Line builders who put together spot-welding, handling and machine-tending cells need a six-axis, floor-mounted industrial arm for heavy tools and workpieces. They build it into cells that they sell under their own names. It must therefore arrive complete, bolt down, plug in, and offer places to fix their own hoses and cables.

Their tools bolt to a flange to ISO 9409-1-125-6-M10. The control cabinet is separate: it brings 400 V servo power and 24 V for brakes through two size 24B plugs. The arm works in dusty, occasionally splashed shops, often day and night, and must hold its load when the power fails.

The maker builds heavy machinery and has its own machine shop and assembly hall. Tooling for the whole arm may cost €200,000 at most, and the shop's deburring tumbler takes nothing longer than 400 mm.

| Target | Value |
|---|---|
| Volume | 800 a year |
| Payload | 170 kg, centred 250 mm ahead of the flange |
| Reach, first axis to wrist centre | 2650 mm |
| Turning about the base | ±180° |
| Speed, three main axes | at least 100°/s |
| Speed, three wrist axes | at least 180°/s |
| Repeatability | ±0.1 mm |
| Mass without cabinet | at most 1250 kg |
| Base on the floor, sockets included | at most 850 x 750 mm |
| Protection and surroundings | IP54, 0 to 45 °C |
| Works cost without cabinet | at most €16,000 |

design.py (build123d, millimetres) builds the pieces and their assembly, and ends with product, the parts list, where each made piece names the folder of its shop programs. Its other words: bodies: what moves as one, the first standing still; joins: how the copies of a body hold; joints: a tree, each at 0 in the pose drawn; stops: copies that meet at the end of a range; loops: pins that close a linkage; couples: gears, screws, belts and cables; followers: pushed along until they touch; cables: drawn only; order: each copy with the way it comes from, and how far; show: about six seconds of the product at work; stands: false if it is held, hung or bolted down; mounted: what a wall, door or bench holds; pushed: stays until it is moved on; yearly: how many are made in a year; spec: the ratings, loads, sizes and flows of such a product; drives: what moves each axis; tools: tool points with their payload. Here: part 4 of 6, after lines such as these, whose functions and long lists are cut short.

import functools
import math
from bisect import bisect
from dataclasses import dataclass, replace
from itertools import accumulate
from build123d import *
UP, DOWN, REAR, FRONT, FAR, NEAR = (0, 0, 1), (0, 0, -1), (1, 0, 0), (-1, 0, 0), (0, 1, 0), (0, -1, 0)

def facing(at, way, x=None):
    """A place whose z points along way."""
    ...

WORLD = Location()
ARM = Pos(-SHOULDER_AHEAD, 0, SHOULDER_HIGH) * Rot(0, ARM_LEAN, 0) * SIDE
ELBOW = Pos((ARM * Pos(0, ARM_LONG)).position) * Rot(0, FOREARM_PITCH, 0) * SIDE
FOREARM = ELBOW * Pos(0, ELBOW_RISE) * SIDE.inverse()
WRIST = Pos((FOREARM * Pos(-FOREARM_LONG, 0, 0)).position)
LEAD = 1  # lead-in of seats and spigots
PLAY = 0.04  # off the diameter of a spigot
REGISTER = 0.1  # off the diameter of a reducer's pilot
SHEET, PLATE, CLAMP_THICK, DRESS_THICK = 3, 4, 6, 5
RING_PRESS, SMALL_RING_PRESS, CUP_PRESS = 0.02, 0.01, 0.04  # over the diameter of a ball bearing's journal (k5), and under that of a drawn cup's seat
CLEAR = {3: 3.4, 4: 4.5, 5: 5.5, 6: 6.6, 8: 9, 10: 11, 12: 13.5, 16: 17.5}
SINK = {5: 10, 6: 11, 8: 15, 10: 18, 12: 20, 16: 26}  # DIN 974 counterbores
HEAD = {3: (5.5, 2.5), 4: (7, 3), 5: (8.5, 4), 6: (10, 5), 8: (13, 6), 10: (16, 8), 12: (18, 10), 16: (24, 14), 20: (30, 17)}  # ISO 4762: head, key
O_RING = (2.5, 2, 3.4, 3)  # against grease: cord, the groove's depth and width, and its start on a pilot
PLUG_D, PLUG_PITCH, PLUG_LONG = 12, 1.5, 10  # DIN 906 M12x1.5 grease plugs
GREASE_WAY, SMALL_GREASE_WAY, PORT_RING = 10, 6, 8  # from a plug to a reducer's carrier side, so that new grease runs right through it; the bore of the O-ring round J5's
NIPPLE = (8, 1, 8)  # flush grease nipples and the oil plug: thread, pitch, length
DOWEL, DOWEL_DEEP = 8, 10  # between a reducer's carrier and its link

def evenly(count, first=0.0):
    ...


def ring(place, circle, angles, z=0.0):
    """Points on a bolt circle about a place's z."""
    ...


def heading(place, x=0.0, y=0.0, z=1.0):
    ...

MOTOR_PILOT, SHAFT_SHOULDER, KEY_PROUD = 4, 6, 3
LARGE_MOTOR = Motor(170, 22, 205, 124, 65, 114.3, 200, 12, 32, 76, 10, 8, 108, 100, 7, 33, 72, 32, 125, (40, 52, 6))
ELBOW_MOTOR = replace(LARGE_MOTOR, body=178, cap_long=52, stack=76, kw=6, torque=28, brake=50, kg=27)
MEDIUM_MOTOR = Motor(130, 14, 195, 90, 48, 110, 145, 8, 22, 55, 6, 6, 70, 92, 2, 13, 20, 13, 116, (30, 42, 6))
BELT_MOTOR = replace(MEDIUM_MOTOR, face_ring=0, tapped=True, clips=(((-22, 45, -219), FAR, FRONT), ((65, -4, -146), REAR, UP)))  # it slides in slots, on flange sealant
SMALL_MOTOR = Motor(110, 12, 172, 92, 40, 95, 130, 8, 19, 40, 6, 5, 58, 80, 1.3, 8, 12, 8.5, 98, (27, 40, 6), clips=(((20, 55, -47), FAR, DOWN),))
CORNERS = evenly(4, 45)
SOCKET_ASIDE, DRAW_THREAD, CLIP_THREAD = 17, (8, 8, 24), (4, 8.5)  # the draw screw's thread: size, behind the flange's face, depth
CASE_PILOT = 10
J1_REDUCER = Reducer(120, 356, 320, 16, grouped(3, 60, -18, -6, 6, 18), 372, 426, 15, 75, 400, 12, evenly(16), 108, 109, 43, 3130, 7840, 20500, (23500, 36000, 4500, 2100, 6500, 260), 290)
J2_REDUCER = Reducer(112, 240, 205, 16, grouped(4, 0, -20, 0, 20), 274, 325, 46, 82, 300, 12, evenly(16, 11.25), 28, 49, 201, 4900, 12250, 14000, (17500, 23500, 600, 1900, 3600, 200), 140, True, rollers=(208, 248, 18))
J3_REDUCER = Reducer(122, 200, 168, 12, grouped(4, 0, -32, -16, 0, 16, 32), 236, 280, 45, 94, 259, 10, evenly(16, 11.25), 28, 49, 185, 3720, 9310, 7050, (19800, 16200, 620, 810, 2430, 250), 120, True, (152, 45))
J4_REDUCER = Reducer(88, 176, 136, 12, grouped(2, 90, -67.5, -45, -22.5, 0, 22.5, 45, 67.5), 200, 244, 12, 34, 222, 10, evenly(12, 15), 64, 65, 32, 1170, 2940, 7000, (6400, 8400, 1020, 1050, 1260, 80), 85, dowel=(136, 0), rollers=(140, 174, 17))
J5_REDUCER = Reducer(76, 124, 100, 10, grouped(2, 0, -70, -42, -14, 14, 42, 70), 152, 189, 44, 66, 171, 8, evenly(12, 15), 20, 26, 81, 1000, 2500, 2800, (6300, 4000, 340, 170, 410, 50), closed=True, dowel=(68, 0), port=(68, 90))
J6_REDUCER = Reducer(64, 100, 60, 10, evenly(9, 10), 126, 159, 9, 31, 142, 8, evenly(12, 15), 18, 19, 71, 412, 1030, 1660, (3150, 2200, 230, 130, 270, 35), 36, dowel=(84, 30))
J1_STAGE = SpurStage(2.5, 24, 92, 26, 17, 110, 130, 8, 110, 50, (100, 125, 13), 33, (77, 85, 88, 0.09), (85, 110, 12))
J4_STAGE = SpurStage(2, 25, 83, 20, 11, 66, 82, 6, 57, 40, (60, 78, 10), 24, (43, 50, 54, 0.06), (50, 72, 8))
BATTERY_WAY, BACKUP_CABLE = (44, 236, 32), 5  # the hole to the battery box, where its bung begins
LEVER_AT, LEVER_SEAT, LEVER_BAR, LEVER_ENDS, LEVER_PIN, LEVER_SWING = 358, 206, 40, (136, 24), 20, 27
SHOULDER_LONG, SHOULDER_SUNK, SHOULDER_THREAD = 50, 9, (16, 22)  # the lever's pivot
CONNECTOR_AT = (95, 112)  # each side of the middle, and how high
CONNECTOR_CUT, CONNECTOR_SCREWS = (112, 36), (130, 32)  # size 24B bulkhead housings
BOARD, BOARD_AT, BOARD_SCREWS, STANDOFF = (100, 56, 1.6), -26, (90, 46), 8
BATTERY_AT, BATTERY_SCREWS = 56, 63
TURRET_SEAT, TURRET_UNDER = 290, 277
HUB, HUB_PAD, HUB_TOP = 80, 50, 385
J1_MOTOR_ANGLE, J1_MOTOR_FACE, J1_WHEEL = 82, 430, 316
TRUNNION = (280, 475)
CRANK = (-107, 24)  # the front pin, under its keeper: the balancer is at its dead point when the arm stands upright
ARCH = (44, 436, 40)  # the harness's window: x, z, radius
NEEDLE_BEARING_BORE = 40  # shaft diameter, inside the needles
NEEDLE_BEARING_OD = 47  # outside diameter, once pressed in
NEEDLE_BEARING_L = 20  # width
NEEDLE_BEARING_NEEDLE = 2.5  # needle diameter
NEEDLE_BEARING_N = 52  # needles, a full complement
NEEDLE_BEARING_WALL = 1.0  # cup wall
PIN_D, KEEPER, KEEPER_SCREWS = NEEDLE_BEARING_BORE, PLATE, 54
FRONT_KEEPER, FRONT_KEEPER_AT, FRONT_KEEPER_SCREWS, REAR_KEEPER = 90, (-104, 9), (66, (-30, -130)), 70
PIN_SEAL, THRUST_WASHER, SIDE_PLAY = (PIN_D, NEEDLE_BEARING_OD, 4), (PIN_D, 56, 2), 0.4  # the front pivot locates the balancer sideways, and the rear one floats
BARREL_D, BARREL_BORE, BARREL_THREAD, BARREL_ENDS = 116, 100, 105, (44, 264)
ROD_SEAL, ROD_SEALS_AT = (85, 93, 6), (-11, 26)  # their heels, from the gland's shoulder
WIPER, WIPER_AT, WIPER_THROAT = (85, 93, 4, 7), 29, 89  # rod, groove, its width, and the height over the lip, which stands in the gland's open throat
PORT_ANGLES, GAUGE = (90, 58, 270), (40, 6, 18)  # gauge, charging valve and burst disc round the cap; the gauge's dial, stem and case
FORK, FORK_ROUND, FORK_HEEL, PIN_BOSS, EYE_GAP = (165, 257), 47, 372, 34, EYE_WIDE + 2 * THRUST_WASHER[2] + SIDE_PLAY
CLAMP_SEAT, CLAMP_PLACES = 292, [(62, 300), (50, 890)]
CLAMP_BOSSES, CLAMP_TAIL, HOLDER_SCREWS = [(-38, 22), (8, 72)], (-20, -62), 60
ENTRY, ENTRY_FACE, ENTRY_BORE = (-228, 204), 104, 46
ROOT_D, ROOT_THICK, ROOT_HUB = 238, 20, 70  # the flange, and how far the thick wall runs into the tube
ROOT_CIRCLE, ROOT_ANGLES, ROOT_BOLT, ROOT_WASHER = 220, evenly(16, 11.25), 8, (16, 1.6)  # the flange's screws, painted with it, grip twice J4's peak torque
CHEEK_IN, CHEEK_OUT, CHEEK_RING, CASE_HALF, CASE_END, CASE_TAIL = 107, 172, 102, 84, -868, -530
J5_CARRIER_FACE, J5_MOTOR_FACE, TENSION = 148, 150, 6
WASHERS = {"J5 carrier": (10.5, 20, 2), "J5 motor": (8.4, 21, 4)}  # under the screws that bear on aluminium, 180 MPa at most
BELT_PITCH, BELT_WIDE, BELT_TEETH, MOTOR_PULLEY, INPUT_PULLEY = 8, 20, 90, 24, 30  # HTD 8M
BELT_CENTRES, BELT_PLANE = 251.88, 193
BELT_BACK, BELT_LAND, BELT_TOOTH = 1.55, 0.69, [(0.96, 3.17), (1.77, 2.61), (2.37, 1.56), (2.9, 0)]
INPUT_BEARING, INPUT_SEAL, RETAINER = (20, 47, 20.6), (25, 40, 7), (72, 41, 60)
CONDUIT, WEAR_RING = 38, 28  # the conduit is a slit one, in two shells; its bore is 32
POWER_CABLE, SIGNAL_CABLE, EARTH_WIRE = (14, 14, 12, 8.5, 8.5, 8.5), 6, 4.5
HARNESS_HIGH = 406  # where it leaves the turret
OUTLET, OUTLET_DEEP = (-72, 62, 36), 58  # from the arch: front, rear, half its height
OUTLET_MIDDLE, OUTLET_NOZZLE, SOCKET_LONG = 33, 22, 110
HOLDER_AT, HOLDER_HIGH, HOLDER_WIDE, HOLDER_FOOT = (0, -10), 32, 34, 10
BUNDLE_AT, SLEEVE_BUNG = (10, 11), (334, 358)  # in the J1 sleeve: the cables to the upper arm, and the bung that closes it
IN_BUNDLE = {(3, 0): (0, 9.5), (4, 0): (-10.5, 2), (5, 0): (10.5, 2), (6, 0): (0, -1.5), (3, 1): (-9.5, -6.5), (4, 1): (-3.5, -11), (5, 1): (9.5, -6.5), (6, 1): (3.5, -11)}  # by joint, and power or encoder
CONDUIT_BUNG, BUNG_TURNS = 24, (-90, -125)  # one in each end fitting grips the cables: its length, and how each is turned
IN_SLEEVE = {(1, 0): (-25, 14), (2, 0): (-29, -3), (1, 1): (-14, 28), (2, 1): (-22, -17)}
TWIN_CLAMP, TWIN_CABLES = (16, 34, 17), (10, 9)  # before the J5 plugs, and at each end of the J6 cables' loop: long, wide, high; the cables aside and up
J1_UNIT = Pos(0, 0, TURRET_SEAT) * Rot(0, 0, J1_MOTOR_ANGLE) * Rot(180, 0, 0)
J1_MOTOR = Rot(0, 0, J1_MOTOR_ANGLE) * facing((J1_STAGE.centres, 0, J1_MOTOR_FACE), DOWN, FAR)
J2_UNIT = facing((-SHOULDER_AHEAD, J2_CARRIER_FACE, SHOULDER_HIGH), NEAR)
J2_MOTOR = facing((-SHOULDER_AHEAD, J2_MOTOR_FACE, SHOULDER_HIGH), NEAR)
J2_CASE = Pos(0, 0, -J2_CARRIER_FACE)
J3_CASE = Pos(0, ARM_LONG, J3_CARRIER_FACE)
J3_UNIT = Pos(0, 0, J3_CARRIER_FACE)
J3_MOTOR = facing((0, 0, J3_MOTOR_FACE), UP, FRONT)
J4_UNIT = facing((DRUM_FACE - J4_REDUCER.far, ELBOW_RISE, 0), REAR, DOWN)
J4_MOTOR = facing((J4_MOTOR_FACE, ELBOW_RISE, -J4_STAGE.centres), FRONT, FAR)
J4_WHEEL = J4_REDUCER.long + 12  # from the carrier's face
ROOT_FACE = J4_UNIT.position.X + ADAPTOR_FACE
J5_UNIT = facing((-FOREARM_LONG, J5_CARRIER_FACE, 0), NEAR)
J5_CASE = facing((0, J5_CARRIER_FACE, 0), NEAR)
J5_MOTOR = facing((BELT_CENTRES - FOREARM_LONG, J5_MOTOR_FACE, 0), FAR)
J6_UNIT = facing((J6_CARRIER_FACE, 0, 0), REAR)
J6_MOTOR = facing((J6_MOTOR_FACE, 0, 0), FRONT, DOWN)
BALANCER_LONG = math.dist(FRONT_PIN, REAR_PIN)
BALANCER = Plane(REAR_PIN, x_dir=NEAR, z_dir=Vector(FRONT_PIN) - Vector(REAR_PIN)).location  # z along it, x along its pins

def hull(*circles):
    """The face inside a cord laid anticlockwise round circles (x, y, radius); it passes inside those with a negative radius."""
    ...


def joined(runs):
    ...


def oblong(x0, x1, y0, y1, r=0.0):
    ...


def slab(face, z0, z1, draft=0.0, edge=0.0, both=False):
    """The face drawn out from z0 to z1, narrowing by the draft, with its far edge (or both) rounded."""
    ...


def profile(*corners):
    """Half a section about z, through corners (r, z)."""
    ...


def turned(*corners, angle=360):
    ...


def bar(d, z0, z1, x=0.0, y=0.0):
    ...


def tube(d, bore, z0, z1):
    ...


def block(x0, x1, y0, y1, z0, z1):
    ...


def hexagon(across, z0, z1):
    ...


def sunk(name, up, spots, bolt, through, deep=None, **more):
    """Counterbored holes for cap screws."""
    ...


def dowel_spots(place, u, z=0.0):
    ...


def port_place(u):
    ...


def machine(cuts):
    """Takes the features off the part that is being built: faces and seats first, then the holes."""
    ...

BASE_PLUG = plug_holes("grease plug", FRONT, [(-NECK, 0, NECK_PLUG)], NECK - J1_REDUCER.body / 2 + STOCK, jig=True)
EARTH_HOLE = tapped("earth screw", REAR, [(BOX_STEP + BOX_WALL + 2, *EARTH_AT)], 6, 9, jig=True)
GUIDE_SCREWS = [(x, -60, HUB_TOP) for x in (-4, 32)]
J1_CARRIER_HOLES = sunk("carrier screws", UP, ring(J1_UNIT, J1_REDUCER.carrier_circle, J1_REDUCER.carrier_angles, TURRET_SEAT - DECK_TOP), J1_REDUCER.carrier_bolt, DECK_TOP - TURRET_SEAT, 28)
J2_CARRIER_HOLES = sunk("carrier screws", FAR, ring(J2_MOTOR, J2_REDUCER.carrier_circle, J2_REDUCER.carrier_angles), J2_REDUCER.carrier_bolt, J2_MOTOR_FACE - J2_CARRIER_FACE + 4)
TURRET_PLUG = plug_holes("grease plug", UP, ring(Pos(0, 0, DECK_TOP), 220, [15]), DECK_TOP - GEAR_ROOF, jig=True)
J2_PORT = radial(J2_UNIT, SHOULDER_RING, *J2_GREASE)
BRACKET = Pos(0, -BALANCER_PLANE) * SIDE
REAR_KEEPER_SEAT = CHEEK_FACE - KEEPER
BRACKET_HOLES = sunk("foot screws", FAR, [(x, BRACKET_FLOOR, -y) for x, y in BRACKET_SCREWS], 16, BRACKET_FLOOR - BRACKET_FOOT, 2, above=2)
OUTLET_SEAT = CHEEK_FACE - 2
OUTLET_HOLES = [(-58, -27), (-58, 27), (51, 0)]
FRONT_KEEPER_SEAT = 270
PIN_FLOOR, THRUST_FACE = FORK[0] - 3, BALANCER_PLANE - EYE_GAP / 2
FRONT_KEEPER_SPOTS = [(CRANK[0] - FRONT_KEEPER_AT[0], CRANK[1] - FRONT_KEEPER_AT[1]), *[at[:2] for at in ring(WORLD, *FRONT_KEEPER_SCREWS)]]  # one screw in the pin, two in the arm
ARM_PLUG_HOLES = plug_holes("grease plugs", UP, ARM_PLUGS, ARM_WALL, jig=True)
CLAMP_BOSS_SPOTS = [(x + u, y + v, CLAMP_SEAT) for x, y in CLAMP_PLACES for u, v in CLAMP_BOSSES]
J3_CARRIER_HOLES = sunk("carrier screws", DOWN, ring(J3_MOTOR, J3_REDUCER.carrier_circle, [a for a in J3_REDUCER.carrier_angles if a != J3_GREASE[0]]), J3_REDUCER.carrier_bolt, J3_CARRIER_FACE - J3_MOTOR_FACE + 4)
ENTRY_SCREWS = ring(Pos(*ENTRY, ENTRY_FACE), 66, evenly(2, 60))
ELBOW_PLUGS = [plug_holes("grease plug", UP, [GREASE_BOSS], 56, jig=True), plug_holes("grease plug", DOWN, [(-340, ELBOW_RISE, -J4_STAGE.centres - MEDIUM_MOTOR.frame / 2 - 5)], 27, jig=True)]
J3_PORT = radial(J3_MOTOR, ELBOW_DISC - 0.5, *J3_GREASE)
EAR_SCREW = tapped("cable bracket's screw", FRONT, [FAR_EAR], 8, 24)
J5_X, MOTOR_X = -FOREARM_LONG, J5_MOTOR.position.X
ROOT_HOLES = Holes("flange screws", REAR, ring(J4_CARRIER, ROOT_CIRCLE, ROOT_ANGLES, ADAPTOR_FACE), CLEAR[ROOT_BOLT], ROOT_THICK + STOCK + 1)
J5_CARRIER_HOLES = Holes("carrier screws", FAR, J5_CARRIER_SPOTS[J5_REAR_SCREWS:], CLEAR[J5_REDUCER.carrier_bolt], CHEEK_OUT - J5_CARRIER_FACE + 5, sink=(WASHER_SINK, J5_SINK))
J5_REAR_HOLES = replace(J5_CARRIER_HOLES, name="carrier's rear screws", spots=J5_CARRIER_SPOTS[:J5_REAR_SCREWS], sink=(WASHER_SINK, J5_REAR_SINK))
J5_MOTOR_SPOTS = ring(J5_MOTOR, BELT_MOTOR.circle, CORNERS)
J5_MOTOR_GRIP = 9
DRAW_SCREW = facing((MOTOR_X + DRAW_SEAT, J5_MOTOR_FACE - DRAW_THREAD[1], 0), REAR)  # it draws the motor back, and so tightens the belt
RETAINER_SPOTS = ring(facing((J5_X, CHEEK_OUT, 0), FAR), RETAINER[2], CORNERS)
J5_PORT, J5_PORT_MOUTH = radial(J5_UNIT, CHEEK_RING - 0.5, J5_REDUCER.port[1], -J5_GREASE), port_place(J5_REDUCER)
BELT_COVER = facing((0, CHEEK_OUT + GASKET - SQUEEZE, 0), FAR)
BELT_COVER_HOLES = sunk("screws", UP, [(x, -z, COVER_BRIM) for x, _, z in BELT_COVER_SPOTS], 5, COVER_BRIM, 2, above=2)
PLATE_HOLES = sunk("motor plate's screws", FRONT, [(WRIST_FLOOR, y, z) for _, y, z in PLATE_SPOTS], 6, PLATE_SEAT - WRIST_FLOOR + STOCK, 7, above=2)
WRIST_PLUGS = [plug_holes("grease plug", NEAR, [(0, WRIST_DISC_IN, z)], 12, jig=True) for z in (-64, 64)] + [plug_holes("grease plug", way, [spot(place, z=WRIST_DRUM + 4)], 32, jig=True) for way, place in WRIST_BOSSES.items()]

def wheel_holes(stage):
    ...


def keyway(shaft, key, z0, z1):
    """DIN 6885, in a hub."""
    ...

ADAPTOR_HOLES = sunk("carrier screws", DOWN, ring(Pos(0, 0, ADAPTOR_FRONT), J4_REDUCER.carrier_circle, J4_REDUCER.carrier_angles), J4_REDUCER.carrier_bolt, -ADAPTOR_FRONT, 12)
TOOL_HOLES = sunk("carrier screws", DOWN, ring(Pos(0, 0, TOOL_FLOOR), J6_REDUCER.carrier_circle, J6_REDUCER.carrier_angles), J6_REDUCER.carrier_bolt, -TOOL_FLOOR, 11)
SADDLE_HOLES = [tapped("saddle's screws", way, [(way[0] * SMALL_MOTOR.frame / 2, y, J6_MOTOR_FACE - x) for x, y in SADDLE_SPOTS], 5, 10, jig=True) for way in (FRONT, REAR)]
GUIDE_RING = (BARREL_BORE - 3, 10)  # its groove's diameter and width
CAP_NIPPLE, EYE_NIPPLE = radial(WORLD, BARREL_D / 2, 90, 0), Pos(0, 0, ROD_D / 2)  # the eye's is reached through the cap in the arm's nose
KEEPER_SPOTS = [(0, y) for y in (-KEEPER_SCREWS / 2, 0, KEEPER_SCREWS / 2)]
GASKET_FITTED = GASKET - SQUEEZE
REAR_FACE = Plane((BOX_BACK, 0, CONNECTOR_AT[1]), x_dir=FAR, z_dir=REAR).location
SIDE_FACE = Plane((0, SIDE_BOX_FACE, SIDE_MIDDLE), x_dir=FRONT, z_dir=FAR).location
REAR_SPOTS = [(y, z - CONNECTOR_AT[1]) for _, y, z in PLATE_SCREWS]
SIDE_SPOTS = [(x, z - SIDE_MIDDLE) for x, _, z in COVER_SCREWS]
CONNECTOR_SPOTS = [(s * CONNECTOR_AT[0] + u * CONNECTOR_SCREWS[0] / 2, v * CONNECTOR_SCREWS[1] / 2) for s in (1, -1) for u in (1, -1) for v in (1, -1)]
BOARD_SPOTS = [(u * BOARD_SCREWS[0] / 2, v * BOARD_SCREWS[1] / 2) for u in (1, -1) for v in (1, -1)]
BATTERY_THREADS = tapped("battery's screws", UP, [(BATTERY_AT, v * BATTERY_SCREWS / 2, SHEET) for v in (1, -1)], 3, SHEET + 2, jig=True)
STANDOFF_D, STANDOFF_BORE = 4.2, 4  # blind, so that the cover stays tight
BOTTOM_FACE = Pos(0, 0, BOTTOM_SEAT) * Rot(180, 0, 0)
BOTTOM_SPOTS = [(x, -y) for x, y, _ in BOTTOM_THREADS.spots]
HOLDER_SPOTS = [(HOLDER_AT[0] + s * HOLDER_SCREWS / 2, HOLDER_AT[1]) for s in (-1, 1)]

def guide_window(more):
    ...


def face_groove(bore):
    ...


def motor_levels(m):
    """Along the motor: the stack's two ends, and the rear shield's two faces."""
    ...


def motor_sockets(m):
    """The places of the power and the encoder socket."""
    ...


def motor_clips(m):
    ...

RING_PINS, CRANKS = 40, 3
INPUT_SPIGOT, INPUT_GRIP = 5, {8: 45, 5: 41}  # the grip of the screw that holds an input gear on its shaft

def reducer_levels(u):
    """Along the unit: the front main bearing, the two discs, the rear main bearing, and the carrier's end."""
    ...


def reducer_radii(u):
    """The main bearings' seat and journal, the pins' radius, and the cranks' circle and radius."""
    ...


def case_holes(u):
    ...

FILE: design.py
def make_reducer_case(u):
    seat, _, pin, circle, crank = reducer_radii(u)
    start, discs, _, rear, _, _ = reducer_levels(u)
    nose, pilot_r, groove = u.near if u.near < 20 else 9, (u.body - REGISTER) / 2, u.far + O_RING[3]
    front = [(u.body / 2, nose, -LEAD), (u.body / 2, u.near)] if nose < u.near else []
    tail = [(pilot_r, u.far + CASE_PILOT, -LEAD)] + [(u.body / 2 - 5, u.far + CASE_PILOT), (u.body / 2 - 5, u.long, -LEAD)] * (u.long > u.far + CASE_PILOT)
    end = [(0, u.long), (0, u.long - 3), (seat, u.long - 3)] if u.closed else [(seat, u.long)]
    ring_seat = [(pilot_r, groove), (u.body / 2 - O_RING[1], groove), (u.body / 2 - O_RING[1], groove + O_RING[2]), (pilot_r, groove + O_RING[2])]
    with BuildPart() as case:
        revolve(profile((u.carrier / 2 + 0.1, nose), *front, (u.flange / 2, u.near, -LEAD), (u.flange / 2, u.far, -LEAD), (pilot_r, u.far), *ring_seat, *tail, *end, (seat, start + 0.5), (u.carrier / 2 + 0.1, start + 0.5)), Axis.Z)
        with BuildSketch(Plane.XY.offset(discs)):
            with PolarLocations(seat, RING_PINS):
                Circle(min(pin, 3.5))
        extrude(amount=rear - discs)
        if u.closed:
            with PolarLocations(circle, CRANKS):  # windows for the grease
                add(bar(2 * crank, u.long - 3, u.long), mode=Mode.SUBTRACT)
        machine([case_holes(u)])
    return case.part


def carrier_threads(u):
    return [(x, y, 1.75 * u.carrier_bolt) for x, y, _ in ring(WORLD, u.carrier_circle, u.carrier_angles)]


def make_reducer_carrier(u, seal=None):
    seat, journal, _, circle, crank = reducer_radii(u)
    start, discs, _, rear, back, end = reducer_levels(u)
    outside, way = (u.carrier - REGISTER) / 2, u.gear / 2 + PLAY
    with BuildPart() as carrier:
        revolve(profile((outside, 0, -LEAD), (outside, start), (journal, start), (journal, discs), (u.way / 2, discs), (u.way / 2, 0)), Axis.Z)
        revolve(profile((way, rear), (journal, rear), (journal, back), (seat - 0.5, back), (seat - 0.5, end), (way, end)), Axis.Z)
        with BuildSketch(Plane.XY.offset(discs)):  # the posts between its two halves
            with PolarLocations(circle, CRANKS, 180 / CRANKS):
                Circle(crank * 1.3)
        extrude(amount=rear - discs)
        with PolarLocations(circle, CRANKS):
            add(bar(crank * 1.2, start, end), mode=Mode.SUBTRACT)
        add([bar(u.carrier_bolt, 0, deep, x, y) for x, y, deep in carrier_threads(u)], mode=Mode.SUBTRACT)
        if u.dowel:
            add(bar(DOWEL + REGISTER, 0, DOWEL_DEEP + 2, *dowel_spots(WORLD, u)[0][:2]), mode=Mode.SUBTRACT)
        if u.port:
            add([port_place(u) * bar(SMALL_GREASE_WAY, 0, discs), port_place(u) * Pos(0, 0, O_RING[1]) * face_groove(PORT_RING)], mode=Mode.SUBTRACT)
        add(bar(seal[1], 0, seal[2]) if seal else Pos(0, 0, O_RING[1]) * face_groove(u.face_ring), mode=Mode.SUBTRACT)
    return carrier.part


@functools.cache
def make_reducer_bearing(u):
    seat, journal, _, _, _ = reducer_radii(u)
    start, discs, *_ = reducer_levels(u)
    wide, middle = discs - start - 1, (seat + journal) / 2
    with BuildPart() as bearing:
        revolve(profile((journal + PLAY / 2, 0), (middle - 1, 0), (middle - 1, 1), (middle + 2, 1), (middle + 2, 0), (seat, 0), (seat, wide), (middle + 1, wide), (middle + 1, wide - 1), (middle - 2, wide - 1), (middle - 2, wide), (journal + PLAY / 2, wide)), Axis.Z)
    return bearing.part


@functools.cache
def make_reducer_disc(u):
    seat, _, pin, circle, crank = reducer_radii(u)
    _, discs, middle, *_ = reducer_levels(u)
    tip, lobe, lobes = seat - min(pin, 3.5) - 0.2, min(pin, 3.5) * 0.8, RING_PINS - 1
    at = lambda k: Vector(math.cos(k * math.pi / lobes / 2), math.sin(k * math.pi / lobes / 2)) * (tip - lobe * (1 - math.cos(k * math.pi / 2)) / 2)
    with BuildPart() as wheel:
        with BuildSketch():
            add(joined([[at(k - 1), at(k), at(k + 1)] for k in range(0, 4 * lobes, 2)]))
            Circle(u.way / 2 + 1, mode=Mode.SUBTRACT)
            with PolarLocations(circle, CRANKS):
                Circle(crank, mode=Mode.SUBTRACT)
            with PolarLocations(circle, CRANKS, 180 / CRANKS):
                Circle(crank * 1.3 + 1.5, mode=Mode.SUBTRACT)
        extrude(amount=middle - discs - 0.5)
    return wheel.part


@functools.cache
def make_reducer_crank(u):
    crank = reducer_radii(u)[4]
    start, discs, _, rear, _, end = reducer_levels(u)
    with BuildPart() as shaft:
        revolve(profile((0, start), (crank * 0.6, start), (crank * 0.6, discs), (crank, discs), (crank, rear), (crank * 0.6, rear), (crank * 0.6, end), (0, end)), Axis.Z)
    return shaft.part


def make_keyed_input(u, m, face):
    """The input gear of a reducer whose motor stands on its axis, with its flange at z = face; the shaft's key lies on +x."""
    way = 1 if face < 0 else -1
    hub, r = m.shaft / 2 + 6, u.gear / 2
    mouth, floor, head = (face + way * z for z in (SHAFT_SHOULDER, m.shaft_long + 1, m.shaft_long + INPUT_GRIP[m.end_screw]))
    end = u.long - 4 if u.closed else reducer_levels(u)[0]
    with BuildPart() as gear:
        bore = [(SINK[m.end_screw] / 2, end), (SINK[m.end_screw] / 2, head), (CLEAR[m.end_screw] / 2, head), (CLEAR[m.end_screw] / 2, floor)]
        revolve(profile((m.shaft / 2, mouth, -LEAD), (hub, mouth), (hub, floor + way * 3), (r, floor + way * 3), (r, end, -0.5), *bore, (m.shaft / 2, floor)), Axis.Z)
        add(keyway(m.shaft, m.key, *sorted((mouth, floor))), mode=Mode.SUBTRACT)
    return gear.part


def make_hollow_input(u, stage, seat):
    """The input gear of a hollow reducer: a tube with a flange, on whose face at z = seat the centre gear sits."""
    way, bore = (-1 if seat < 0 else 1), stage.sleeve[1] / 2 + 2
    back, far, flange = (-3, u.long, stage.circle / 2 + stage.bolt) if seat < 0 else (u.long + 2, 4, stage.circle / 2 + stage.bolt)
    spigot_r = (stage.seat - PLAY) / 2
    with BuildPart() as gear:
        revolve(profile((bore, far), (u.gear / 2, far), (u.gear / 2, back), (flange, back), (flange, seat), (spigot_r, seat), (spigot_r, seat + way * INPUT_SPIGOT, -0.5), (bore, seat + way * INPUT_SPIGOT)), Axis.Z)
        with PolarLocations(stage.circle / 2, 6):
            add(bar(stage.bolt, back, seat), mode=Mode.SUBTRACT)
    return gear.part


PULLEY_FACE, PULLEY_FLANGE, PULLEY_KEY = BELT_WIDE + 2, 1.5, 6
PULLEY_END = BELT_PLANE + PULLEY_FACE / 2 + PULLEY_FLANGE
INPUT_END = J5_CARRIER_FACE - PULLEY_END + 0.5


def make_belt_input():
    """The J5 reducer's input gear, whose shaft runs out through a bearing to the pulley."""
    u, shaft, journal, face = J5_REDUCER, (INPUT_BEARING[0] - PLAY / 2) / 2, (INPUT_BEARING[0] + SMALL_RING_PRESS) / 2, J5_CARRIER_FACE - CHEEK_OUT
    shoulder = face + INPUT_BEARING[2]
    with BuildPart() as gear:
        revolve(profile((0, INPUT_END), (shaft, INPUT_END, -LEAD), (shaft, face), (journal, face + LEAD), (journal, shoulder), (INPUT_SEAL[0] / 2, shoulder), (INPUT_SEAL[0] / 2, 18), (u.gear / 2, 18), (u.gear / 2, u.long - 4), (0, u.long - 4)), Axis.Z)
        add(bar(6, INPUT_END, INPUT_END + 16), mode=Mode.SUBTRACT)
        add(input_key_place() * make_key(), mode=Mode.SUBTRACT)
    return gear.part


def input_key_place():
    return facing((INPUT_BEARING[0] / 2 + KEY_PROUD - PULLEY_KEY - 0.5, 0, INPUT_END + 16), REAR, UP)


def make_key():
    with BuildPart() as key:
        with BuildSketch():
            SlotOverall(25, PULLEY_KEY)
        extrude(amount=PULLEY_KEY)
    return key.part


# ================================================================ bought: belt drive
BELT_RADII = [teeth * BELT_PITCH / math.tau for teeth in (INPUT_PULLEY, MOTOR_PULLEY)]
BELT_LEAN = math.asin((BELT_RADII[0] - BELT_RADII[1]) / BELT_CENTRES)
BELT_RUN = BELT_CENTRES * math.cos(BELT_LEAN)


def on_belt(s, out):
    """The point that lies s along the belt, clockwise from the top of the input pulley, and so far outside its pitch line."""
    (r1, r2), a = BELT_RADII, BELT_LEAN
    wrap = r2 * (math.pi - 2 * a)
    if s < BELT_RUN:
        return (r1 + out) * math.sin(a) + s * math.cos(a), (r1 + out) * math.cos(a) - s * math.sin(a)
    if s < BELT_RUN + wrap:
        t = math.pi / 2 - a - (s - BELT_RUN) / r2
        return BELT_CENTRES + (r2 + out) * math.cos(t), (r2 + out) * math.sin(t)
    s -= BELT_RUN + wrap
    if s < BELT_RUN:
        return BELT_CENTRES + (r2 + out) * math.sin(a) - s * math.cos(a), -(r2 + out) * math.cos(a) - s * math.sin(a)
    t = a - math.pi / 2 - (s - BELT_RUN) / r1
    return (r1 + out) * math.cos(t), (r1 + out) * math.sin(t)


def make_belt():
    half = [(u, -BELT_LAND - deep) for u, deep in BELT_TOOTH]
    teeth = [on_belt((k + 0.5) * BELT_PITCH + u, out) for k in range(BELT_TEETH) for u, out in [(-u, out) for u, out in half[::-1]] + half]
    with BuildPart() as belt:
        with BuildSketch():
            add(hull((0, 0, BELT_RADII[0] + BELT_BACK), (BELT_CENTRES, 0, BELT_RADII[1] + BELT_BACK)))
            Polygon(*teeth[::-1], align=None, mode=Mode.SUBTRACT)
        extrude(amount=BELT_WIDE / 2, both=True)
    return belt.part


def make_pulley(teeth, bore, hub, long, first):
    """It stands on its hub; the first groove lies at that angle from the keyway."""
    outside = teeth * BELT_PITCH / math.tau - BELT_LAND
    face = long - PULLEY_FLANGE - PULLEY_FACE
    rim = outside + 3.5
    with BuildPart() as pulley:
        revolve(profile((bore / 2, 0, -0.5), (hub / 2, 0), (hub / 2, face - PULLEY_FLANGE), (rim, face - PULLEY_FLANGE), (rim, face), (outside, face), (outside, face + PULLEY_FACE), (rim, face + PULLEY_FACE), (rim, long), (bore / 2, long)), Axis.Z)
        with BuildSketch(Plane.XY.offset(face)):
            with PolarLocations(outside + 1, teeth, first):
                SlotOverall(9, 6)
        extrude(amount=PULLEY_FACE, mode=Mode.SUBTRACT)
        add(keyway(bore, PULLEY_KEY, 0, long), mode=Mode.SUBTRACT)
    return pulley.part


def make_input_pulley():
    first = math.degrees(math.pi / 2 - BELT_LEAN) + 180 / INPUT_PULLEY
    return make_pulley(INPUT_PULLEY, INPUT_BEARING[0], 27, PULLEY_END - CHEEK_OUT, first)


def make_motor_pulley():
    first = math.degrees(math.pi / 2 - BELT_LEAN + (BELT_RUN - BELT_PITCH / 2) / BELT_RADII[1])
    return make_pulley(MOTOR_PULLEY, BELT_MOTOR.shaft, 40, PULLEY_END - J5_MOTOR_FACE - SHAFT_SHOULDER, first)


# ================================================================ bought: bearings, seals and small parts
def make_bearing_ring(size, outer, sealed=False):
    """A ring of a ball bearing; the inner one carries the row of balls as one bead"""
    bore, outside, wide = size[0] / 2, size[1] / 2, size[2]
    middle, ball, gap = (bore + outside) / 2, min((outside - bore) * 0.3, wide * 0.3), (outside - bore) * 0.2
    with BuildPart() as race:
        revolve(profile((middle + gap, 0), (outside, 0, -0.5), (outside, wide, -0.5), (middle + gap, wide)) if outer else profile((bore, 0, -0.5), (middle - gap, 0), (middle - gap, wide), (bore, wide, -0.5)), Axis.Z)
        with Locations((0, 0, wide / 2)):
            Torus(middle, ball + 0.03 * outer, mode=Mode.SUBTRACT if outer else Mode.ADD)
        if sealed:
            add([tube(2 * outside - 2, 2 * (middle - gap + PLAY), z, z + 1) for z in (0.5, wide - 1.5)])
    return race.part


def make_needle_bearing_cup():
    with BuildPart() as cup:
        Cylinder(NEEDLE_BEARING_OD / 2, NEEDLE_BEARING_L)
        fillet(cup.edges().filter_by(GeomType.CIRCLE), 0.8 * NEEDLE_BEARING_WALL)  # drawn and rolled over
        Cylinder(NEEDLE_BEARING_OD / 2 - NEEDLE_BEARING_WALL, NEEDLE_BEARING_L - 2 * NEEDLE_BEARING_WALL, mode=Mode.SUBTRACT)
        Cylinder(NEEDLE_BEARING_BORE / 2 + 0.2 * NEEDLE_BEARING_NEEDLE, NEEDLE_BEARING_L, mode=Mode.SUBTRACT)  # the lips keep the needles in
    return Pos(0, 0, NEEDLE_BEARING_L / 2) * cup.part


def make_needle_bearing_needles():
    middle, room = (NEEDLE_BEARING_BORE + NEEDLE_BEARING_NEEDLE) / 2, NEEDLE_BEARING_L - 2 * NEEDLE_BEARING_WALL
    with BuildPart() as needles:
        Cylinder(middle + 0.25 * NEEDLE_BEARING_NEEDLE, room - 0.2)  # a web ties the loose needles into one piece
        Cylinder(middle - 0.2 * NEEDLE_BEARING_NEEDLE, room, mode=Mode.SUBTRACT)
        with PolarLocations(middle, NEEDLE_BEARING_N):
            Cylinder(NEEDLE_BEARING_NEEDLE / 2 - 0.01, room - 0.4 * NEEDLE_BEARING_NEEDLE - 0.6)
    return Pos(0, 0, NEEDLE_BEARING_L / 2) * needles.part


def make_shaft_seal(size, grip=0.0):
    """DIN 3760 A; the open side, at +z, faces the grease. A lip without a spring is smaller than its shaft, by grip a side."""
    r, high, wide = size[0] / 2, (size[1] - size[0]) / 2, size[2]
    case = [(0.93, 0), (1, 0.1), (1, 0.9), (0.93, 1), (0.76, 1), (0.72, 0.95), (0.72, 0.28)]
    lip = [(0.3, 0.28), (0.25, 0.42), (0.36, 0.56), (0.36, 0.88), (0.3, 0.95), (0.23, 0.95), (-grip / wide, 0.72), (0.205, 0.28), (0.22, 0)]
    with BuildPart() as seal:
        revolve(profile(*[(r + a * high, b * wide) for a, b in case], *[(r + a * wide, b * wide) for a, b in lip]), Axis.Z)
    return seal.part


def make_rod_seal():
    """A U-cup on its heel, open to +z; its lips are wider than its groove."""
    r, wide, high = ROD_SEAL[0] / 2, (ROD_SEAL[1] - ROD_SEAL[0]) / 2, ROD_SEAL[2]
    cup = [(0.5, 0.55), (0.25, 1), (0.05, 1), (-0.1, 0.82), (0.05, 0.4), (0.07, 0), (0.93, 0), (0.95, 0.4), (1.1, 0.82), (0.95, 1), (0.75, 1)]
    with BuildPart() as seal:
        revolve(profile(*[(r + a * wide, b * high) for a, b in cup]), Axis.Z)
    return seal.part


def make_wiper():
    """Its lip, at +z, scrapes the rod at the gland's face."""
    r, outside, wide, high = WIPER[0] / 2, WIPER[1] / 2, *WIPER[2:]
    with BuildPart() as wiper:
        revolve(profile((r + 0.6, 0), (outside + 0.1, 0), (outside + 0.1, wide), (WIPER_THROAT / 2 - 0.1, wide), (r + 0.5, high), (r - 0.2, high - 0.4), (r + 0.6, wide)), Axis.Z)
    return wiper.part


@functools.cache
def make_washer(bore, outside, thick):
    with BuildPart() as washer:
        Cylinder(outside / 2, thick, align=(Align.CENTER, Align.CENTER, Align.MIN))
        Hole(bore / 2)
    return washer.part


def make_o_ring(bore, cord):
    with BuildPart() as o_ring:
        Torus((bore + cord) / 2, cord / 2)
    return o_ring.part


def make_guide_ring():
    with BuildPart() as band:
        revolve(profile((GUIDE_RING[0] / 2, 0.1), (BARREL_BORE / 2 - PLAY, 0.1), (BARREL_BORE / 2 - PLAY, GUIDE_RING[1] - 0.1), (GUIDE_RING[0] / 2, GUIDE_RING[1] - 0.1)), Axis.Z, 354)  # the gas passes its gap
    return band.part


@functools.cache
def make_cap_screw(d, long):
    """ISO 4762."""
    head, key = HEAD[d]
    with BuildPart() as screw:
        revolve(profile((0, -long), (d / 2, -long, -min(0.6, d / 10)), (d / 2, 0), (head / 2, 0), (head / 2, d, -d / 10), (0, d)), Axis.Z)
        add(hexagon(key, 0.45 * d, d), mode=Mode.SUBTRACT)
    return screw.part


@functools.cache
def make_forearm_screw():
    """ISO 10644: a cap screw whose washer is captive; the two are drawn as one"""
    with BuildPart() as screw:
        add([make_cap_screw(*SCREWS["Forearm screw"][:2]), bar(ROOT_WASHER[0], -ROOT_WASHER[1], 0)])
    return screw.part


def make_shoulder_screw():
    """ISO 7379; its shoulder stands on z = 0."""
    (d, long), shoulder, top = SHOULDER_THREAD, LEVER_PIN / 2 - 0.01, SHOULDER_LONG + 14
    with BuildPart() as screw:
        revolve(profile((0, -long), (d / 2, -long, -1), (d / 2, 0), (shoulder, 0), (shoulder, SHOULDER_LONG), (15, SHOULDER_LONG), (15, top, -1), (0, top)), Axis.Z)
        add(hexagon(10, top - 8, top), mode=Mode.SUBTRACT)
    return screw.part


@functools.cache
def make_screw_plug(d=PLUG_D, long=PLUG_LONG):
    """DIN 906, flush on z = 0."""
    with BuildPart() as plug:
        revolve(profile((0, -long), (d / 2, -long, -0.9), (d / 2, 0, -0.9), (0, 0)), Axis.Z)
        add(hexagon(d / 2, -long / 2, 0), mode=Mode.SUBTRACT)
    return plug.part


def make_charging_valve():
    with BuildPart() as valve:
        add(make_screw_plug())
        add([bar(3, -PLUG_LONG, -PLUG_LONG + 3)], mode=Mode.SUBTRACT)
        add(bar(2, -5, -2))
    return valve.part


def make_burst_disc():
    with BuildPart() as holder:
        add(make_screw_plug())
        add([bar(4, -PLUG_LONG, -7.2), bar(4, -7, 0)], mode=Mode.SUBTRACT)
    return holder.part


def make_pressure_gauge():
    dial, stem, case = GAUGE
    with BuildPart() as gauge:
        revolve(profile((0, -PLUG_LONG), (PLUG_D / 2, -PLUG_LONG, -0.9), (PLUG_D / 2, stem), (dial / 2, stem, 2), (dial / 2, stem + case, 1), (dial / 2 - 2, stem + case), (dial / 2 - 2, stem + case - 1), (0, stem + case - 1)), Axis.Z)
        add(hexagon(14, 1, stem))
    return gauge.part


@functools.cache
def make_grease_nipple():
    d, _, long = NIPPLE
    with BuildPart() as nipple:
        revolve(profile((0, -long), (d / 2, -long, -0.6), (d / 2, 0), (d / 2 - 1, 0), (1, -2), (0, -2)), Axis.Z)
    return nipple.part


def make_dowel(d, long):
    with BuildPart() as dowel:
        revolve(profile((0, 0), (d / 2, 0, -d / 10), (d / 2, long, -d / 10), (0, long)), Axis.Z)
    return dowel.part


def make_standoff():
    with BuildPart() as standoff:
        Cylinder(STANDOFF_D / 2, STANDOFF, align=(Align.CENTER, Align.CENTER, Align.MIN))  # its hexagon head, which sinks itself flush into the sheet, is left off
        with Locations((0, 0, STANDOFF)):
            Hole(1.5, STANDOFF_BORE)
    return standoff.part


SPRING_WASHER = (9.9, 1.6)  # DIN 7980 M6: outside, and its square section


def make_spring_washer():
    outside, side = SPRING_WASHER
    with BuildPart() as washer:
        Cylinder(outside / 2, side, align=(Align.CENTER, Align.CENTER, Align.MIN))
        Cylinder(outside / 2 - side, 3 * side, mode=Mode.SUBTRACT)
        with Locations(Location((outside / 2, 0, side / 2), (30, 0, 0))):  # the slanting split
            Box(outside / 2, 0.12 * side + 0.1, 4 * side, mode=Mode.SUBTRACT)
    return washer.part


@functools.cache
def make_buffer(size):
    across, high, stud, long = size
    with BuildPart() as buffer:
        revolve(profile((0, -long), (stud / 2, -long, -0.6), (stud / 2, 0), (across / 2, 0), (across / 2, high, 3), (0, high)), Axis.Z)
    return buffer.part


RIB = 1.2  # of rubber that is pushed into a cored hole


def make_blanking_plug(d):
    r = d / 2
    with BuildPart() as cap:
        revolve(profile((0, 0), (r + 0.2, 0, 1), (r + 0.2, -4), (r + RIB, -5), (r + RIB, -7), (r - 0.5, -12), (r - 4, -12), (r - 4, -3), (0, -3)), Axis.Z)
    return cap.part


def make_cable_bung():
    d, _, long = BATTERY_WAY
    with BuildPart() as bung:
        revolve(profile((BACKUP_CABLE / 2, 0), (d / 2 + RIB, 0, -2), (d / 2 + RIB, long, -1), (BACKUP_CABLE / 2, long)), Axis.Z)
    return bung.part


def cable_size(j, k):
    return SIGNAL_CABLE if k else POWER_CABLE[j - 1]


def make_sleeve_bung():
    r = J1_STAGE.sleeve[0] / 2 + RIB
    leads = IN_SLEEVE | {lead: (BUNDLE_AT[0] + u, BUNDLE_AT[1] + v) for lead, (u, v) in IN_BUNDLE.items()}
    with BuildPart() as bung:
        revolve(profile((0, SLEEVE_BUNG[0]), (r, SLEEVE_BUNG[0], -2), (r, SLEEVE_BUNG[1], -1), (0, SLEEVE_BUNG[1])), Axis.Z)
        add([bar(cable_size(*lead), *SLEEVE_BUNG, *at) for lead, at in leads.items()], mode=Mode.SUBTRACT)
    return bung.part


@functools.cache
def make_conduit_bung():
    r = (CONDUIT + 1) / 2 + RIB / 2
    with BuildPart() as bung:
        revolve(profile((0, 0), (r, 0, -1), (r, CONDUIT_BUNG, -1), (0, CONDUIT_BUNG)), Axis.Z)
        add([bar(cable_size(*lead), 0, CONDUIT_BUNG, *at) for lead, at in IN_BUNDLE.items()], mode=Mode.SUBTRACT)
    return bung.part


def make_twin_clamp():
    """The two cables run along x."""
    (long, wide, high), (aside, up) = TWIN_CLAMP, TWIN_CABLES
    with BuildPart() as clamp:
        extrude(Plane.YZ * oblong(-wide / 2, wide / 2, 0, high, 2), long / 2, both=True)
        add([Plane.YZ * bar(cable_size(6, k), -long, long, side * aside, up) for k, side in enumerate((1, -1))], mode=Mode.SUBTRACT)
        Hole(CLEAR[CLIP_THREAD[0]] / 2)
    return clamp.part


def make_oval_grommet():
    """It lines the cable guide's window; the sheet lies from z = 0 up."""
    with BuildPart() as grommet:
        extrude(Pos(0, 0, -1.5) * guide_window(2), SHEET + 3)
        extrude(guide_window(3) - guide_window(0), SHEET, mode=Mode.SUBTRACT)
        extrude(Pos(0, 0, -1.5) * guide_window(-1.5), SHEET + 3, mode=Mode.SUBTRACT)
    return grommet.part


# ================================================================ bought: electrics and conduit fittings
CONNECTOR_FLANGE, CONNECTOR_HIGH, INSERT_DEEP = (140, 43, 5), 27, 22
RELIEF_BAR = (-34, -42)
CONNECTOR_LEADS = [[(16 * k - 40, 0, d) for k, d in enumerate(sizes)] + [last] for sizes, last in ((POWER_CABLE, (48, 11, EARTH_WIRE)), ([SIGNAL_CABLE] * 6, (-48, -11, BACKUP_CABLE)))]


def make_connector(leads):
    """A size 24B bulkhead housing with a module for each motor, and behind that the bar that grips each lead (x, y, diameter); it sits on z = 0."""
    with BuildPart() as housing:
        with BuildSketch():
            RectangleRounded(*CONNECTOR_FLANGE[:2], 4)
            with GridLocations(*CONNECTOR_SCREWS, 2, 2):
                Circle(CLEAR[4] / 2, mode=Mode.SUBTRACT)
        extrude(amount=CONNECTOR_FLANGE[2])
        extrude(oblong(-60, 60, -21.5, 21.5, 5), CONNECTOR_HIGH)
        extrude(oblong(-55, 55, -17, 17, 2), -INSERT_DEEP)
        extrude(Pos(0, 0, 12) * oblong(-56, 56, -18, 18, 3), CONNECTOR_HIGH, mode=Mode.SUBTRACT)
        add([block(x - 0.5, x + 0.5, -17, 17, -INSERT_DEEP, -6) for x in range(-32, 48, 16)], mode=Mode.SUBTRACT)
        with Locations((0, 0, 17)):
            with GridLocations(16, 14, 6, 2):
                Cylinder(2, 10)
        add([block(-55, 55, -17, 17, *RELIEF_BAR[::-1]), *[block(x, x + 3, -6, 6, RELIEF_BAR[0], -INSERT_DEEP) for x in (-55, 52)]])
        add([bar(d, *RELIEF_BAR, x, y) for x, y, d in leads], mode=Mode.SUBTRACT)
    return housing.part


EARTH_LUG_HOLE, EARTH_LUG_B, EARTH_LUG_T = 6.4, 12, 1  # the ring's hole, outside and thickness
EARTH_LUG_F, EARTH_LUG_H, EARTH_LUG_SLEEVE = 13, 13.5, 6.7  # from the screw to the sleeve, and the sleeve's length and diameter
EARTH_LUG_BARREL, EARTH_LUG_BARRELL = 5.6, 6.2  # the barrel's diameter and length


def make_earth_lug_terminal():
    with BuildPart() as terminal:
        with BuildSketch():
            Circle(EARTH_LUG_B / 2)
            with Locations((EARTH_LUG_F / 2 - 0.1, 0)):
                Rectangle(EARTH_LUG_F - 0.2, 0.85 * EARTH_LUG_BARREL)
            Circle(EARTH_LUG_HOLE / 2, mode=Mode.SUBTRACT)
        extrude(amount=EARTH_LUG_T)
        with BuildSketch(Plane.YZ.offset(EARTH_LUG_F - 0.8)):
            with Locations((0, EARTH_LUG_BARREL / 2)):
                Circle(EARTH_LUG_BARREL / 2)
                Circle(EARTH_LUG_BARREL / 2 - EARTH_LUG_T, mode=Mode.SUBTRACT)
        extrude(amount=EARTH_LUG_BARRELL)
    return terminal.part


def make_earth_lug_sleeve():
    with BuildPart() as sleeve:
        with BuildSketch(Plane.YZ.offset(EARTH_LUG_F)):
            with Locations((0, EARTH_LUG_BARREL / 2)):
                Circle(EARTH_LUG_SLEEVE / 2)
                Circle(EARTH_LUG_BARREL / 2 + 0.03, mode=Mode.SUBTRACT)
        extrude(amount=EARTH_LUG_H)
        fillet(sleeve.edges().filter_by(GeomType.CIRCLE).group_by(Axis.X)[-1].sort_by(SortBy.RADIUS)[-1], 0.2)
    return sleeve.part


PACK, CELL = (34, 72, 3), (18.5, 50.5)


def make_battery_pack():
    with BuildPart() as pack:
        with BuildSketch():
            RectangleRounded(*PACK[:2], 3)
            with GridLocations(0, BATTERY_SCREWS, 1, 2):
                Circle(CLEAR[3] / 2, mode=Mode.SUBTRACT)
        extrude(amount=PACK[2])
        with Locations((0, 0, PACK[2] + CELL[0] / 2 - 1)):
            Cylinder(CELL[0] / 2, CELL[1], rotation=(90, 0, 0))
    return pack.part


def make_conduit_outlet():
    """A right-angle flange fitting for the conduit; its origin is the middle of the way through its back."""
    front, rear, half = OUTLET
    middle, bore = OUTLET_MIDDLE, CONDUIT + 1
    with BuildPart() as outlet:
        add(slab(oblong(front, rear, -half, half, 12), 0, OUTLET_DEEP, 0, 10))
        add(facing((0, 0, middle), FRONT) * turned((0, 0), (bore / 2 + 4, 0), (bore / 2 + 4, OUTLET_NOZZLE - front, -2), (0, OUTLET_NOZZLE - front)))
        add([facing((0, 0, middle), FRONT) * bar(bore, -30, OUTLET_NOZZLE - front), slab(oblong(-38, 36, -bore / 2, bore / 2, 16), 0, middle)], mode=Mode.SUBTRACT)
        machine([OUTLET_FIXING])
    return outlet.part


OUTLET_FIXING = sunk("screws", UP, [(x, y, OUTLET_DEEP) for x, y in OUTLET_HOLES], 6, OUTLET_DEEP, OUTLET_DEEP - 8)
SOCKET_FLANGE = 8


def make_conduit_socket():
    bore = CONDUIT / 2 + 0.5
    with BuildPart() as fitting:
        revolve(profile((bore, 0), (42, 0), (42, SOCKET_FLANGE, 2), (bore + 7, SOCKET_FLANGE), (bore + 7, 36, -2), (bore + 4, 36), (bore + 4, SOCKET_LONG - 30), (bore + 7, SOCKET_LONG - 30, -2), (bore + 7, SOCKET_LONG, -2), (bore, SOCKET_LONG)), Axis.Z)
        with Locations([(x - ENTRY[0], y - ENTRY[1], SOCKET_FLANGE) for x, y, _ in ENTRY_SCREWS]):
            Hole(CLEAR[6] / 2, SOCKET_FLANGE)
    return fitting.part


@functools.cache
def make_conduit_holder():
    half = HOLDER_SCREWS / 2
    with BuildPart() as holder:
        with BuildSketch(Plane.XZ):
            with Locations((0, HOLDER_HIGH)):
                Circle(CONDUIT / 2 + 5)
            add([oblong(-half - 8, half + 8, 0, HOLDER_FOOT), oblong(-18, 18, 0, HOLDER_HIGH)])
            with Locations((0, HOLDER_HIGH)):
                Circle(CONDUIT / 2 + 0.2, mode=Mode.SUBTRACT)
        extrude(amount=HOLDER_WIDE / 2, both=True)
        with Locations((-half, 0, HOLDER_FOOT), (half, 0, HOLDER_FOOT)):
            Hole(CLEAR[6] / 2, HOLDER_FOOT)
    return holder.part


def make_wear_ring():
    with BuildPart() as wear_ring:
        revolve(Plane.XZ * oblong(CONDUIT / 2, CONDUIT / 2 + 7, -WEAR_RING / 2, WEAR_RING / 2, 3), Axis.Z)
    return wear_ring.part


# ================================================================ places
FLIP = Rot(180, 0, 0)
J1, J2, J3, J4, J5, J6 = UNITS = [J1_UNIT, J2_UNIT, ELBOW * J3_UNIT, ELBOW * J4_UNIT, FOREARM * J5_UNIT, WRIST * J6_UNIT]
CASES = [J1, ARM * J2_CASE, ARM * J3_CASE, J4, WRIST * J5_CASE, J6]
REDUCERS = [J1_REDUCER, J2_REDUCER, J3_REDUCER, J4_REDUCER, J5_REDUCER, J6_REDUCER]
MOTORS = [J1_MOTOR, J2_MOTOR, ELBOW * J3_MOTOR, ELBOW * J4_MOTOR, FOREARM * J5_MOTOR, WRIST * J6_MOTOR]
MOTOR_SIZES = [LARGE_MOTOR, LARGE_MOTOR, ELBOW_MOTOR, MEDIUM_MOTOR, BELT_MOTOR, SMALL_MOTOR]

ROTORS = [place * Rot(0, 0, turn) for place, turn in zip(MOTORS, (180 / J1_STAGE.pinion, 0, 0, 90, 0, 0))]  # the pinions' teeth are in mesh
PLUG_TURNS = [(0, 90), (90, 90), (90, 90), (90, 90), (0, 0), (-45, -45)]
PLUGS = [[place * at * Rot(0, 0, turn) for at, turn in zip(motor_sockets(m), turns)] for place, m, turns in zip(MOTORS, MOTOR_SIZES, PLUG_TURNS)]
J1_GEAR, J4_GEAR = J1 * Pos(0, 0, TURRET_SEAT - J1_WHEEL) * FLIP, J4 * Pos(0, 0, J4_WHEEL)
J1_PINION, J4_PINION, J5_PULLEY = (ROTORS[k] * Pos(0, 0, SHAFT_SHOULDER) for k in (0, 3, 4))
J1_END = J1_PINION * Pos(0, 0, J1_STAGE.pinion_long)
BELT = FOREARM * facing((J5_X, BELT_PLANE, 0), FAR)
INPUT_PULLEY_PLACE = FOREARM * facing((J5_X, CHEEK_OUT, 0), FAR)
MOTOR_PULLEY_LONG = PULLEY_END - J5_MOTOR_FACE - SHAFT_SHOULDER
SMALL_ENDS = [J4_PINION * Pos(0, 0, J4_STAGE.pinion_long), J5_PULLEY * Pos(0, 0, MOTOR_PULLEY_LONG), INPUT_PULLEY_PLACE * Pos(0, 0, PULLEY_END - CHEEK_OUT)]
INPUT_BEARING_PLACE = INPUT_PULLEY_PLACE * FLIP
ROD_PLACE = BALANCER * Pos(0, 0, BALANCER_LONG)
FRONT_KEEPER_PLACE = ARM * Pos(*FRONT_KEEPER_AT, FRONT_KEEPER_SEAT)
PINS = [ARM * Pos(*CRANK, FRONT_KEEPER_SEAT), BRACKET * Pos(*TRUNNION, REAR_KEEPER_SEAT)]
NEEDLES = [place * facing((s * x, 0, 0), (s, 0, 0)) for place, x in ((ROD_PLACE, 1), (BALANCER, 28)) for s in (1, -1)]
PIN_SEALS = [place * Pos(0, 0, NEEDLE_BEARING_L + 0.5) for place in NEEDLES]  # their lips look outward, so that old grease can leave
THRUST_WASHERS = [ARM * Pos(*CRANK, z) for z in (THRUST_FACE + EYE_GAP - THRUST_WASHER[2], THRUST_FACE)]
NIPPLES = [ROD_PLACE * EYE_NIPPLE * Pos(0, 0, -0.5), BALANCER * CAP_NIPPLE * Pos(0, 0, -0.5)]
DOWELS = {k + 1: UNITS[k] * Pos(dowel_spots(WORLD, u)[0]) for k, u in enumerate(REDUCERS) if u.dowel}
TWIN_CLAMPS = [place * clip for place, m in zip(MOTORS, MOTOR_SIZES) for clip in motor_clips(m)]
CONNECTOR_PLATE, BATTERY_COVER = REAR_FACE * Pos(0, 0, GASKET_FITTED), SIDE_FACE * Pos(0, 0, GASKET_FITTED + SHEET) * Rot(0, 180, 0)
CONNECTORS = [CONNECTOR_PLATE * Pos(s * CONNECTOR_AT[0], 0, PLATE) for s in (1, -1)]
EARTH = facing(EARTH_HOLE.spots[0], REAR, NEAR) * Pos(0, 0, EARTH_LUG_T)
BOARD_PLACE = BATTERY_COVER * Pos(BOARD_AT, 0, STANDOFF)
CLAMPS = [ARM * Pos(x, y, CLAMP_SEAT) for x, y in CLAMP_PLACES]
OUTLET_PLACE = BRACKET * Pos(ARCH[0], HARNESS_HIGH, OUTLET_SEAT)
FITTINGS = [OUTLET_PLACE * facing((-44, 0, OUTLET_MIDDLE), FRONT), ELBOW * facing((*ENTRY, ENTRY_FACE + SOCKET_LONG - 20), DOWN)]  # z runs with the cables
CONDUIT_BUNGS = [place * Rot(0, 0, turn) for place, turn in zip(FITTINGS, BUNG_TURNS)]
MOTOR_PLATE = WRIST * J6_MOTOR
SADDLES = [WRIST * Rot(turn, 0, 0) for turn in (0, 180)]
GREASE_PLUGS = [*BASE_PLUG.heads(), *TURRET_PLUG.heads(), *ARM_PLUG_HOLES.heads(ARM), *[place for frame, plugs in ((ELBOW, ELBOW_PLUGS), (WRIST, WRIST_PLUGS)) for holes in plugs for place in holes.heads(frame)], J2_PORT, ELBOW * J3_PORT, FOREARM * J5_PORT]
# The wear rings are clipped on the conduit and swing with it; each is given to the nearest link
WEAR_RINGS = [facing((-232, -400, 600), (0.2, 0, 1)), ARM * facing((46, 1168, CLAMP_SEAT + CLAMP_THICK + HOLDER_HIGH), (-0.2, 1, 0))]


def input_place(k):
    """A keyed input gear stands in its reducer."""
    return Plane(UNITS[k].position, x_dir=heading(ROTORS[k], 1, 0, 0), z_dir=heading(UNITS[k])).location


def input_screw(k):
    return ROTORS[k] * Pos(0, 0, MOTOR_SIZES[k].shaft_long + INPUT_GRIP[MOTOR_SIZES[k].end_screw])


def motor_screws(k):
    m = MOTOR_SIZES[k]
    return [MOTORS[k] * Pos(p) * FLIP for p in ring(WORLD, m.circle, CORNERS, -m.flange)]


def motor_bearings(*numbers):
    return [MOTORS[k] * Pos(0, 0, z) for k in numbers for z in (-15, motor_levels(MOTOR_SIZES[k])[3])]


def main_bearings(k):
    start, _, _, _, back, _ = reducer_levels(REDUCERS[k])
    return [CASES[k] * Pos(0, 0, start + 0.5), CASES[k] * Pos(0, 0, back - 0.5) * FLIP]


def discs(k):
    return [UNITS[k] * Pos(0, 0, z + 0.25) for z in reducer_levels(REDUCERS[k])[1:3]]


def cranks(k):
    return [UNITS[k] * Pos(p) for p in ring(WORLD, 2 * reducer_radii(REDUCERS[k])[3], evenly(CRANKS))]


def case_ring(k):
    return CASES[k] * Pos(0, 0, REDUCERS[k].far + O_RING[3] + O_RING[2] / 2)


def face_ring(place):
    """An O-ring on the floor of a groove in the face z = 0, which looks to +z."""
    return place * Pos(0, 0, O_RING[0] / 2 - O_RING[1])


def case_ring_size(u):
    return u.body - 2 * O_RING[1], O_RING[0]


def on(place, spots, z):
    return [place * Pos(x, y, z) for x, y, *_ in spots]


# ISO 4762, 12.9: thread, length, and where the heads bear. Thread lock also seals the tapped holes that pass through a cover.
SCREWS = {
    "J1 case screw": (12, 70, case_holes(J1_REDUCER).heads(CASES[0])),
    "J2 case screw": (12, 45, case_holes(J2_REDUCER).heads(CASES[1])),
    "J3 case screw": (10, 55, case_holes(J3_REDUCER).heads(CASES[2])),
    "J4 case screw": (10, 30, case_holes(J4_REDUCER).heads(CASES[3])),
    "J5 case screw": (8, 25, case_holes(J5_REDUCER).heads(CASES[4])),
    "J6 case screw": (8, 25, case_holes(J6_REDUCER).heads(CASES[5])),
    "J1 carrier screw": (16, 70, J1_CARRIER_HOLES.heads()),
    "J2 carrier screw": (16, 40, J2_CARRIER_HOLES.heads()),
    "J3 carrier screw": (12, 35, J3_CARRIER_HOLES.heads(ELBOW)),
    "J4 carrier screw": (12, 30, ADAPTOR_HOLES.heads(J4)),
    "J5 carrier screw": (10, 30, J5_CARRIER_HOLES.heads(FOREARM, WASHERS["J5 carrier"][2])),
    "J5 carrier rear screw": (10, 35, J5_REAR_HOLES.heads(FOREARM, WASHERS["J5 carrier"][2])),
    "J6 carrier screw": (10, 25, TOOL_HOLES.heads(J6)),
    "J1 motor screw": (12, 40, motor_screws(0)),
    "J2 motor screw": (12, 40, motor_screws(1)),
    "J3 motor screw": (12, 40, motor_screws(2)),
    "J4 motor screw": (8, 30, motor_screws(3)),
    "J5 motor screw": (8, 25, [FOREARM * facing((x, J5_MOTOR_FACE + J5_MOTOR_GRIP + WASHERS["J5 motor"][2], z), FAR) for x, _, z in J5_MOTOR_SPOTS]),
    "J6 motor screw": (8, 25, motor_screws(5)),
    "J1 gear screw, thread lock": (8, 30, wheel_holes(J1_STAGE).heads(J1_GEAR)),
    "J4 gear screw, thread lock": (6, 20, wheel_holes(J4_STAGE).heads(J4_GEAR)),
    "J1 pinion screw, thread lock": (8, 60, [J1_END * Pos(0, 0, PLATE)]),
    "J2 input screw, thread lock": (8, 60, [input_screw(1)]),
    "J3 input screw, thread lock": (8, 60, [input_screw(2)]),
    "J6 input screw, thread lock": (5, 50, [input_screw(5)]),
    "J4 pinion screw, thread lock": (6, 25, [SMALL_ENDS[0] * Pos(0, 0, PLATE)]),
    "Pulley screw, thread lock": (6, 16, [place * Pos(0, 0, PLATE) for place in SMALL_ENDS[1:]]),
    "Forearm screw": (ROOT_BOLT, 35, [FOREARM * facing((ROOT_FACE - ROOT_THICK - ROOT_WASHER[1], y, z), FRONT) for _, y, z in ROOT_HOLES.spots]),
    "Draw screw, thread lock": (DRAW_THREAD[0], 60, [FOREARM * DRAW_SCREW]),
    "Twin clamp screw, thread lock": (CLIP_THREAD[0], 25, [place * Pos(0, 0, TWIN_CLAMP[2]) for place in TWIN_CLAMPS]),
    "Bottom cover screw, thread lock": (6, 16, on(BOTTOM_FACE, BOTTOM_SPOTS, GASKET_FITTED + SHEET)),
    "Retainer screw, thread lock": (5, 12, [FOREARM * facing(p, FAR) * Pos(0, 0, SHEET) for p in RETAINER_SPOTS]),
    "Belt cover screw, thread lock": (5, 20, BELT_COVER_HOLES.heads(FOREARM * BELT_COVER)),
    "Motor plate screw": (6, 30, PLATE_HOLES.heads(WRIST)),
    "Saddle screw, thread lock": (5, 12, [head for holes in SADDLE_HOLES for head in holes.heads(MOTOR_PLATE, PLATE)]),
    "Bracket screw": (16, 40, BRACKET_HOLES.heads(BRACKET)),
    "Front keeper screw, thread lock": (6, 16, on(FRONT_KEEPER_PLACE, FRONT_KEEPER_SPOTS, KEEPER)),
    "Rear keeper screw, thread lock": (6, 16, on(PINS[1], KEEPER_SPOTS, KEEPER)),
    "Connector plate screw, thread lock": (6, 16, on(CONNECTOR_PLATE, REAR_SPOTS, PLATE)),
    "Connector screw, thread lock": (4, 10, on(CONNECTOR_PLATE, CONNECTOR_SPOTS, PLATE + CONNECTOR_FLANGE[2])),
    "Earth screw": (6, 10, [EARTH * Pos(0, 0, SPRING_WASHER[1])]),
    "Battery cover screw, thread lock": (6, 16, on(SIDE_FACE, SIDE_SPOTS, GASKET_FITTED + SHEET)),
    "Board screw": (3, 5, on(BOARD_PLACE, BOARD_SPOTS, BOARD[2])),
    "Battery screw, thread lock": (3, 6, BATTERY_THREADS.heads(BATTERY_COVER, PACK[2])),
    "Cable guide screw, thread lock": (6, 12, on(WORLD, GUIDE_SCREWS, HUB_TOP + SHEET)),
    "Outlet screw": (6, 20, OUTLET_FIXING.heads(OUTLET_PLACE)),
    "Clamp plate screw, thread lock": (8, 16, on(ARM, CLAMP_BOSS_SPOTS, CLAMP_SEAT + CLAMP_THICK)),
    "Holder screw": (6, 16, [head for place in CLAMPS for head in on(place, HOLDER_SPOTS, CLAMP_THICK + HOLDER_FOOT)]),
    "Socket screw": (6, 20, on(ELBOW, ENTRY_SCREWS, ENTRY_FACE + SOCKET_FLANGE)),
    "Dress bracket screw, thread lock": (8, 16, EAR_SCREW.heads(ELBOW, DRESS_THICK)),
}
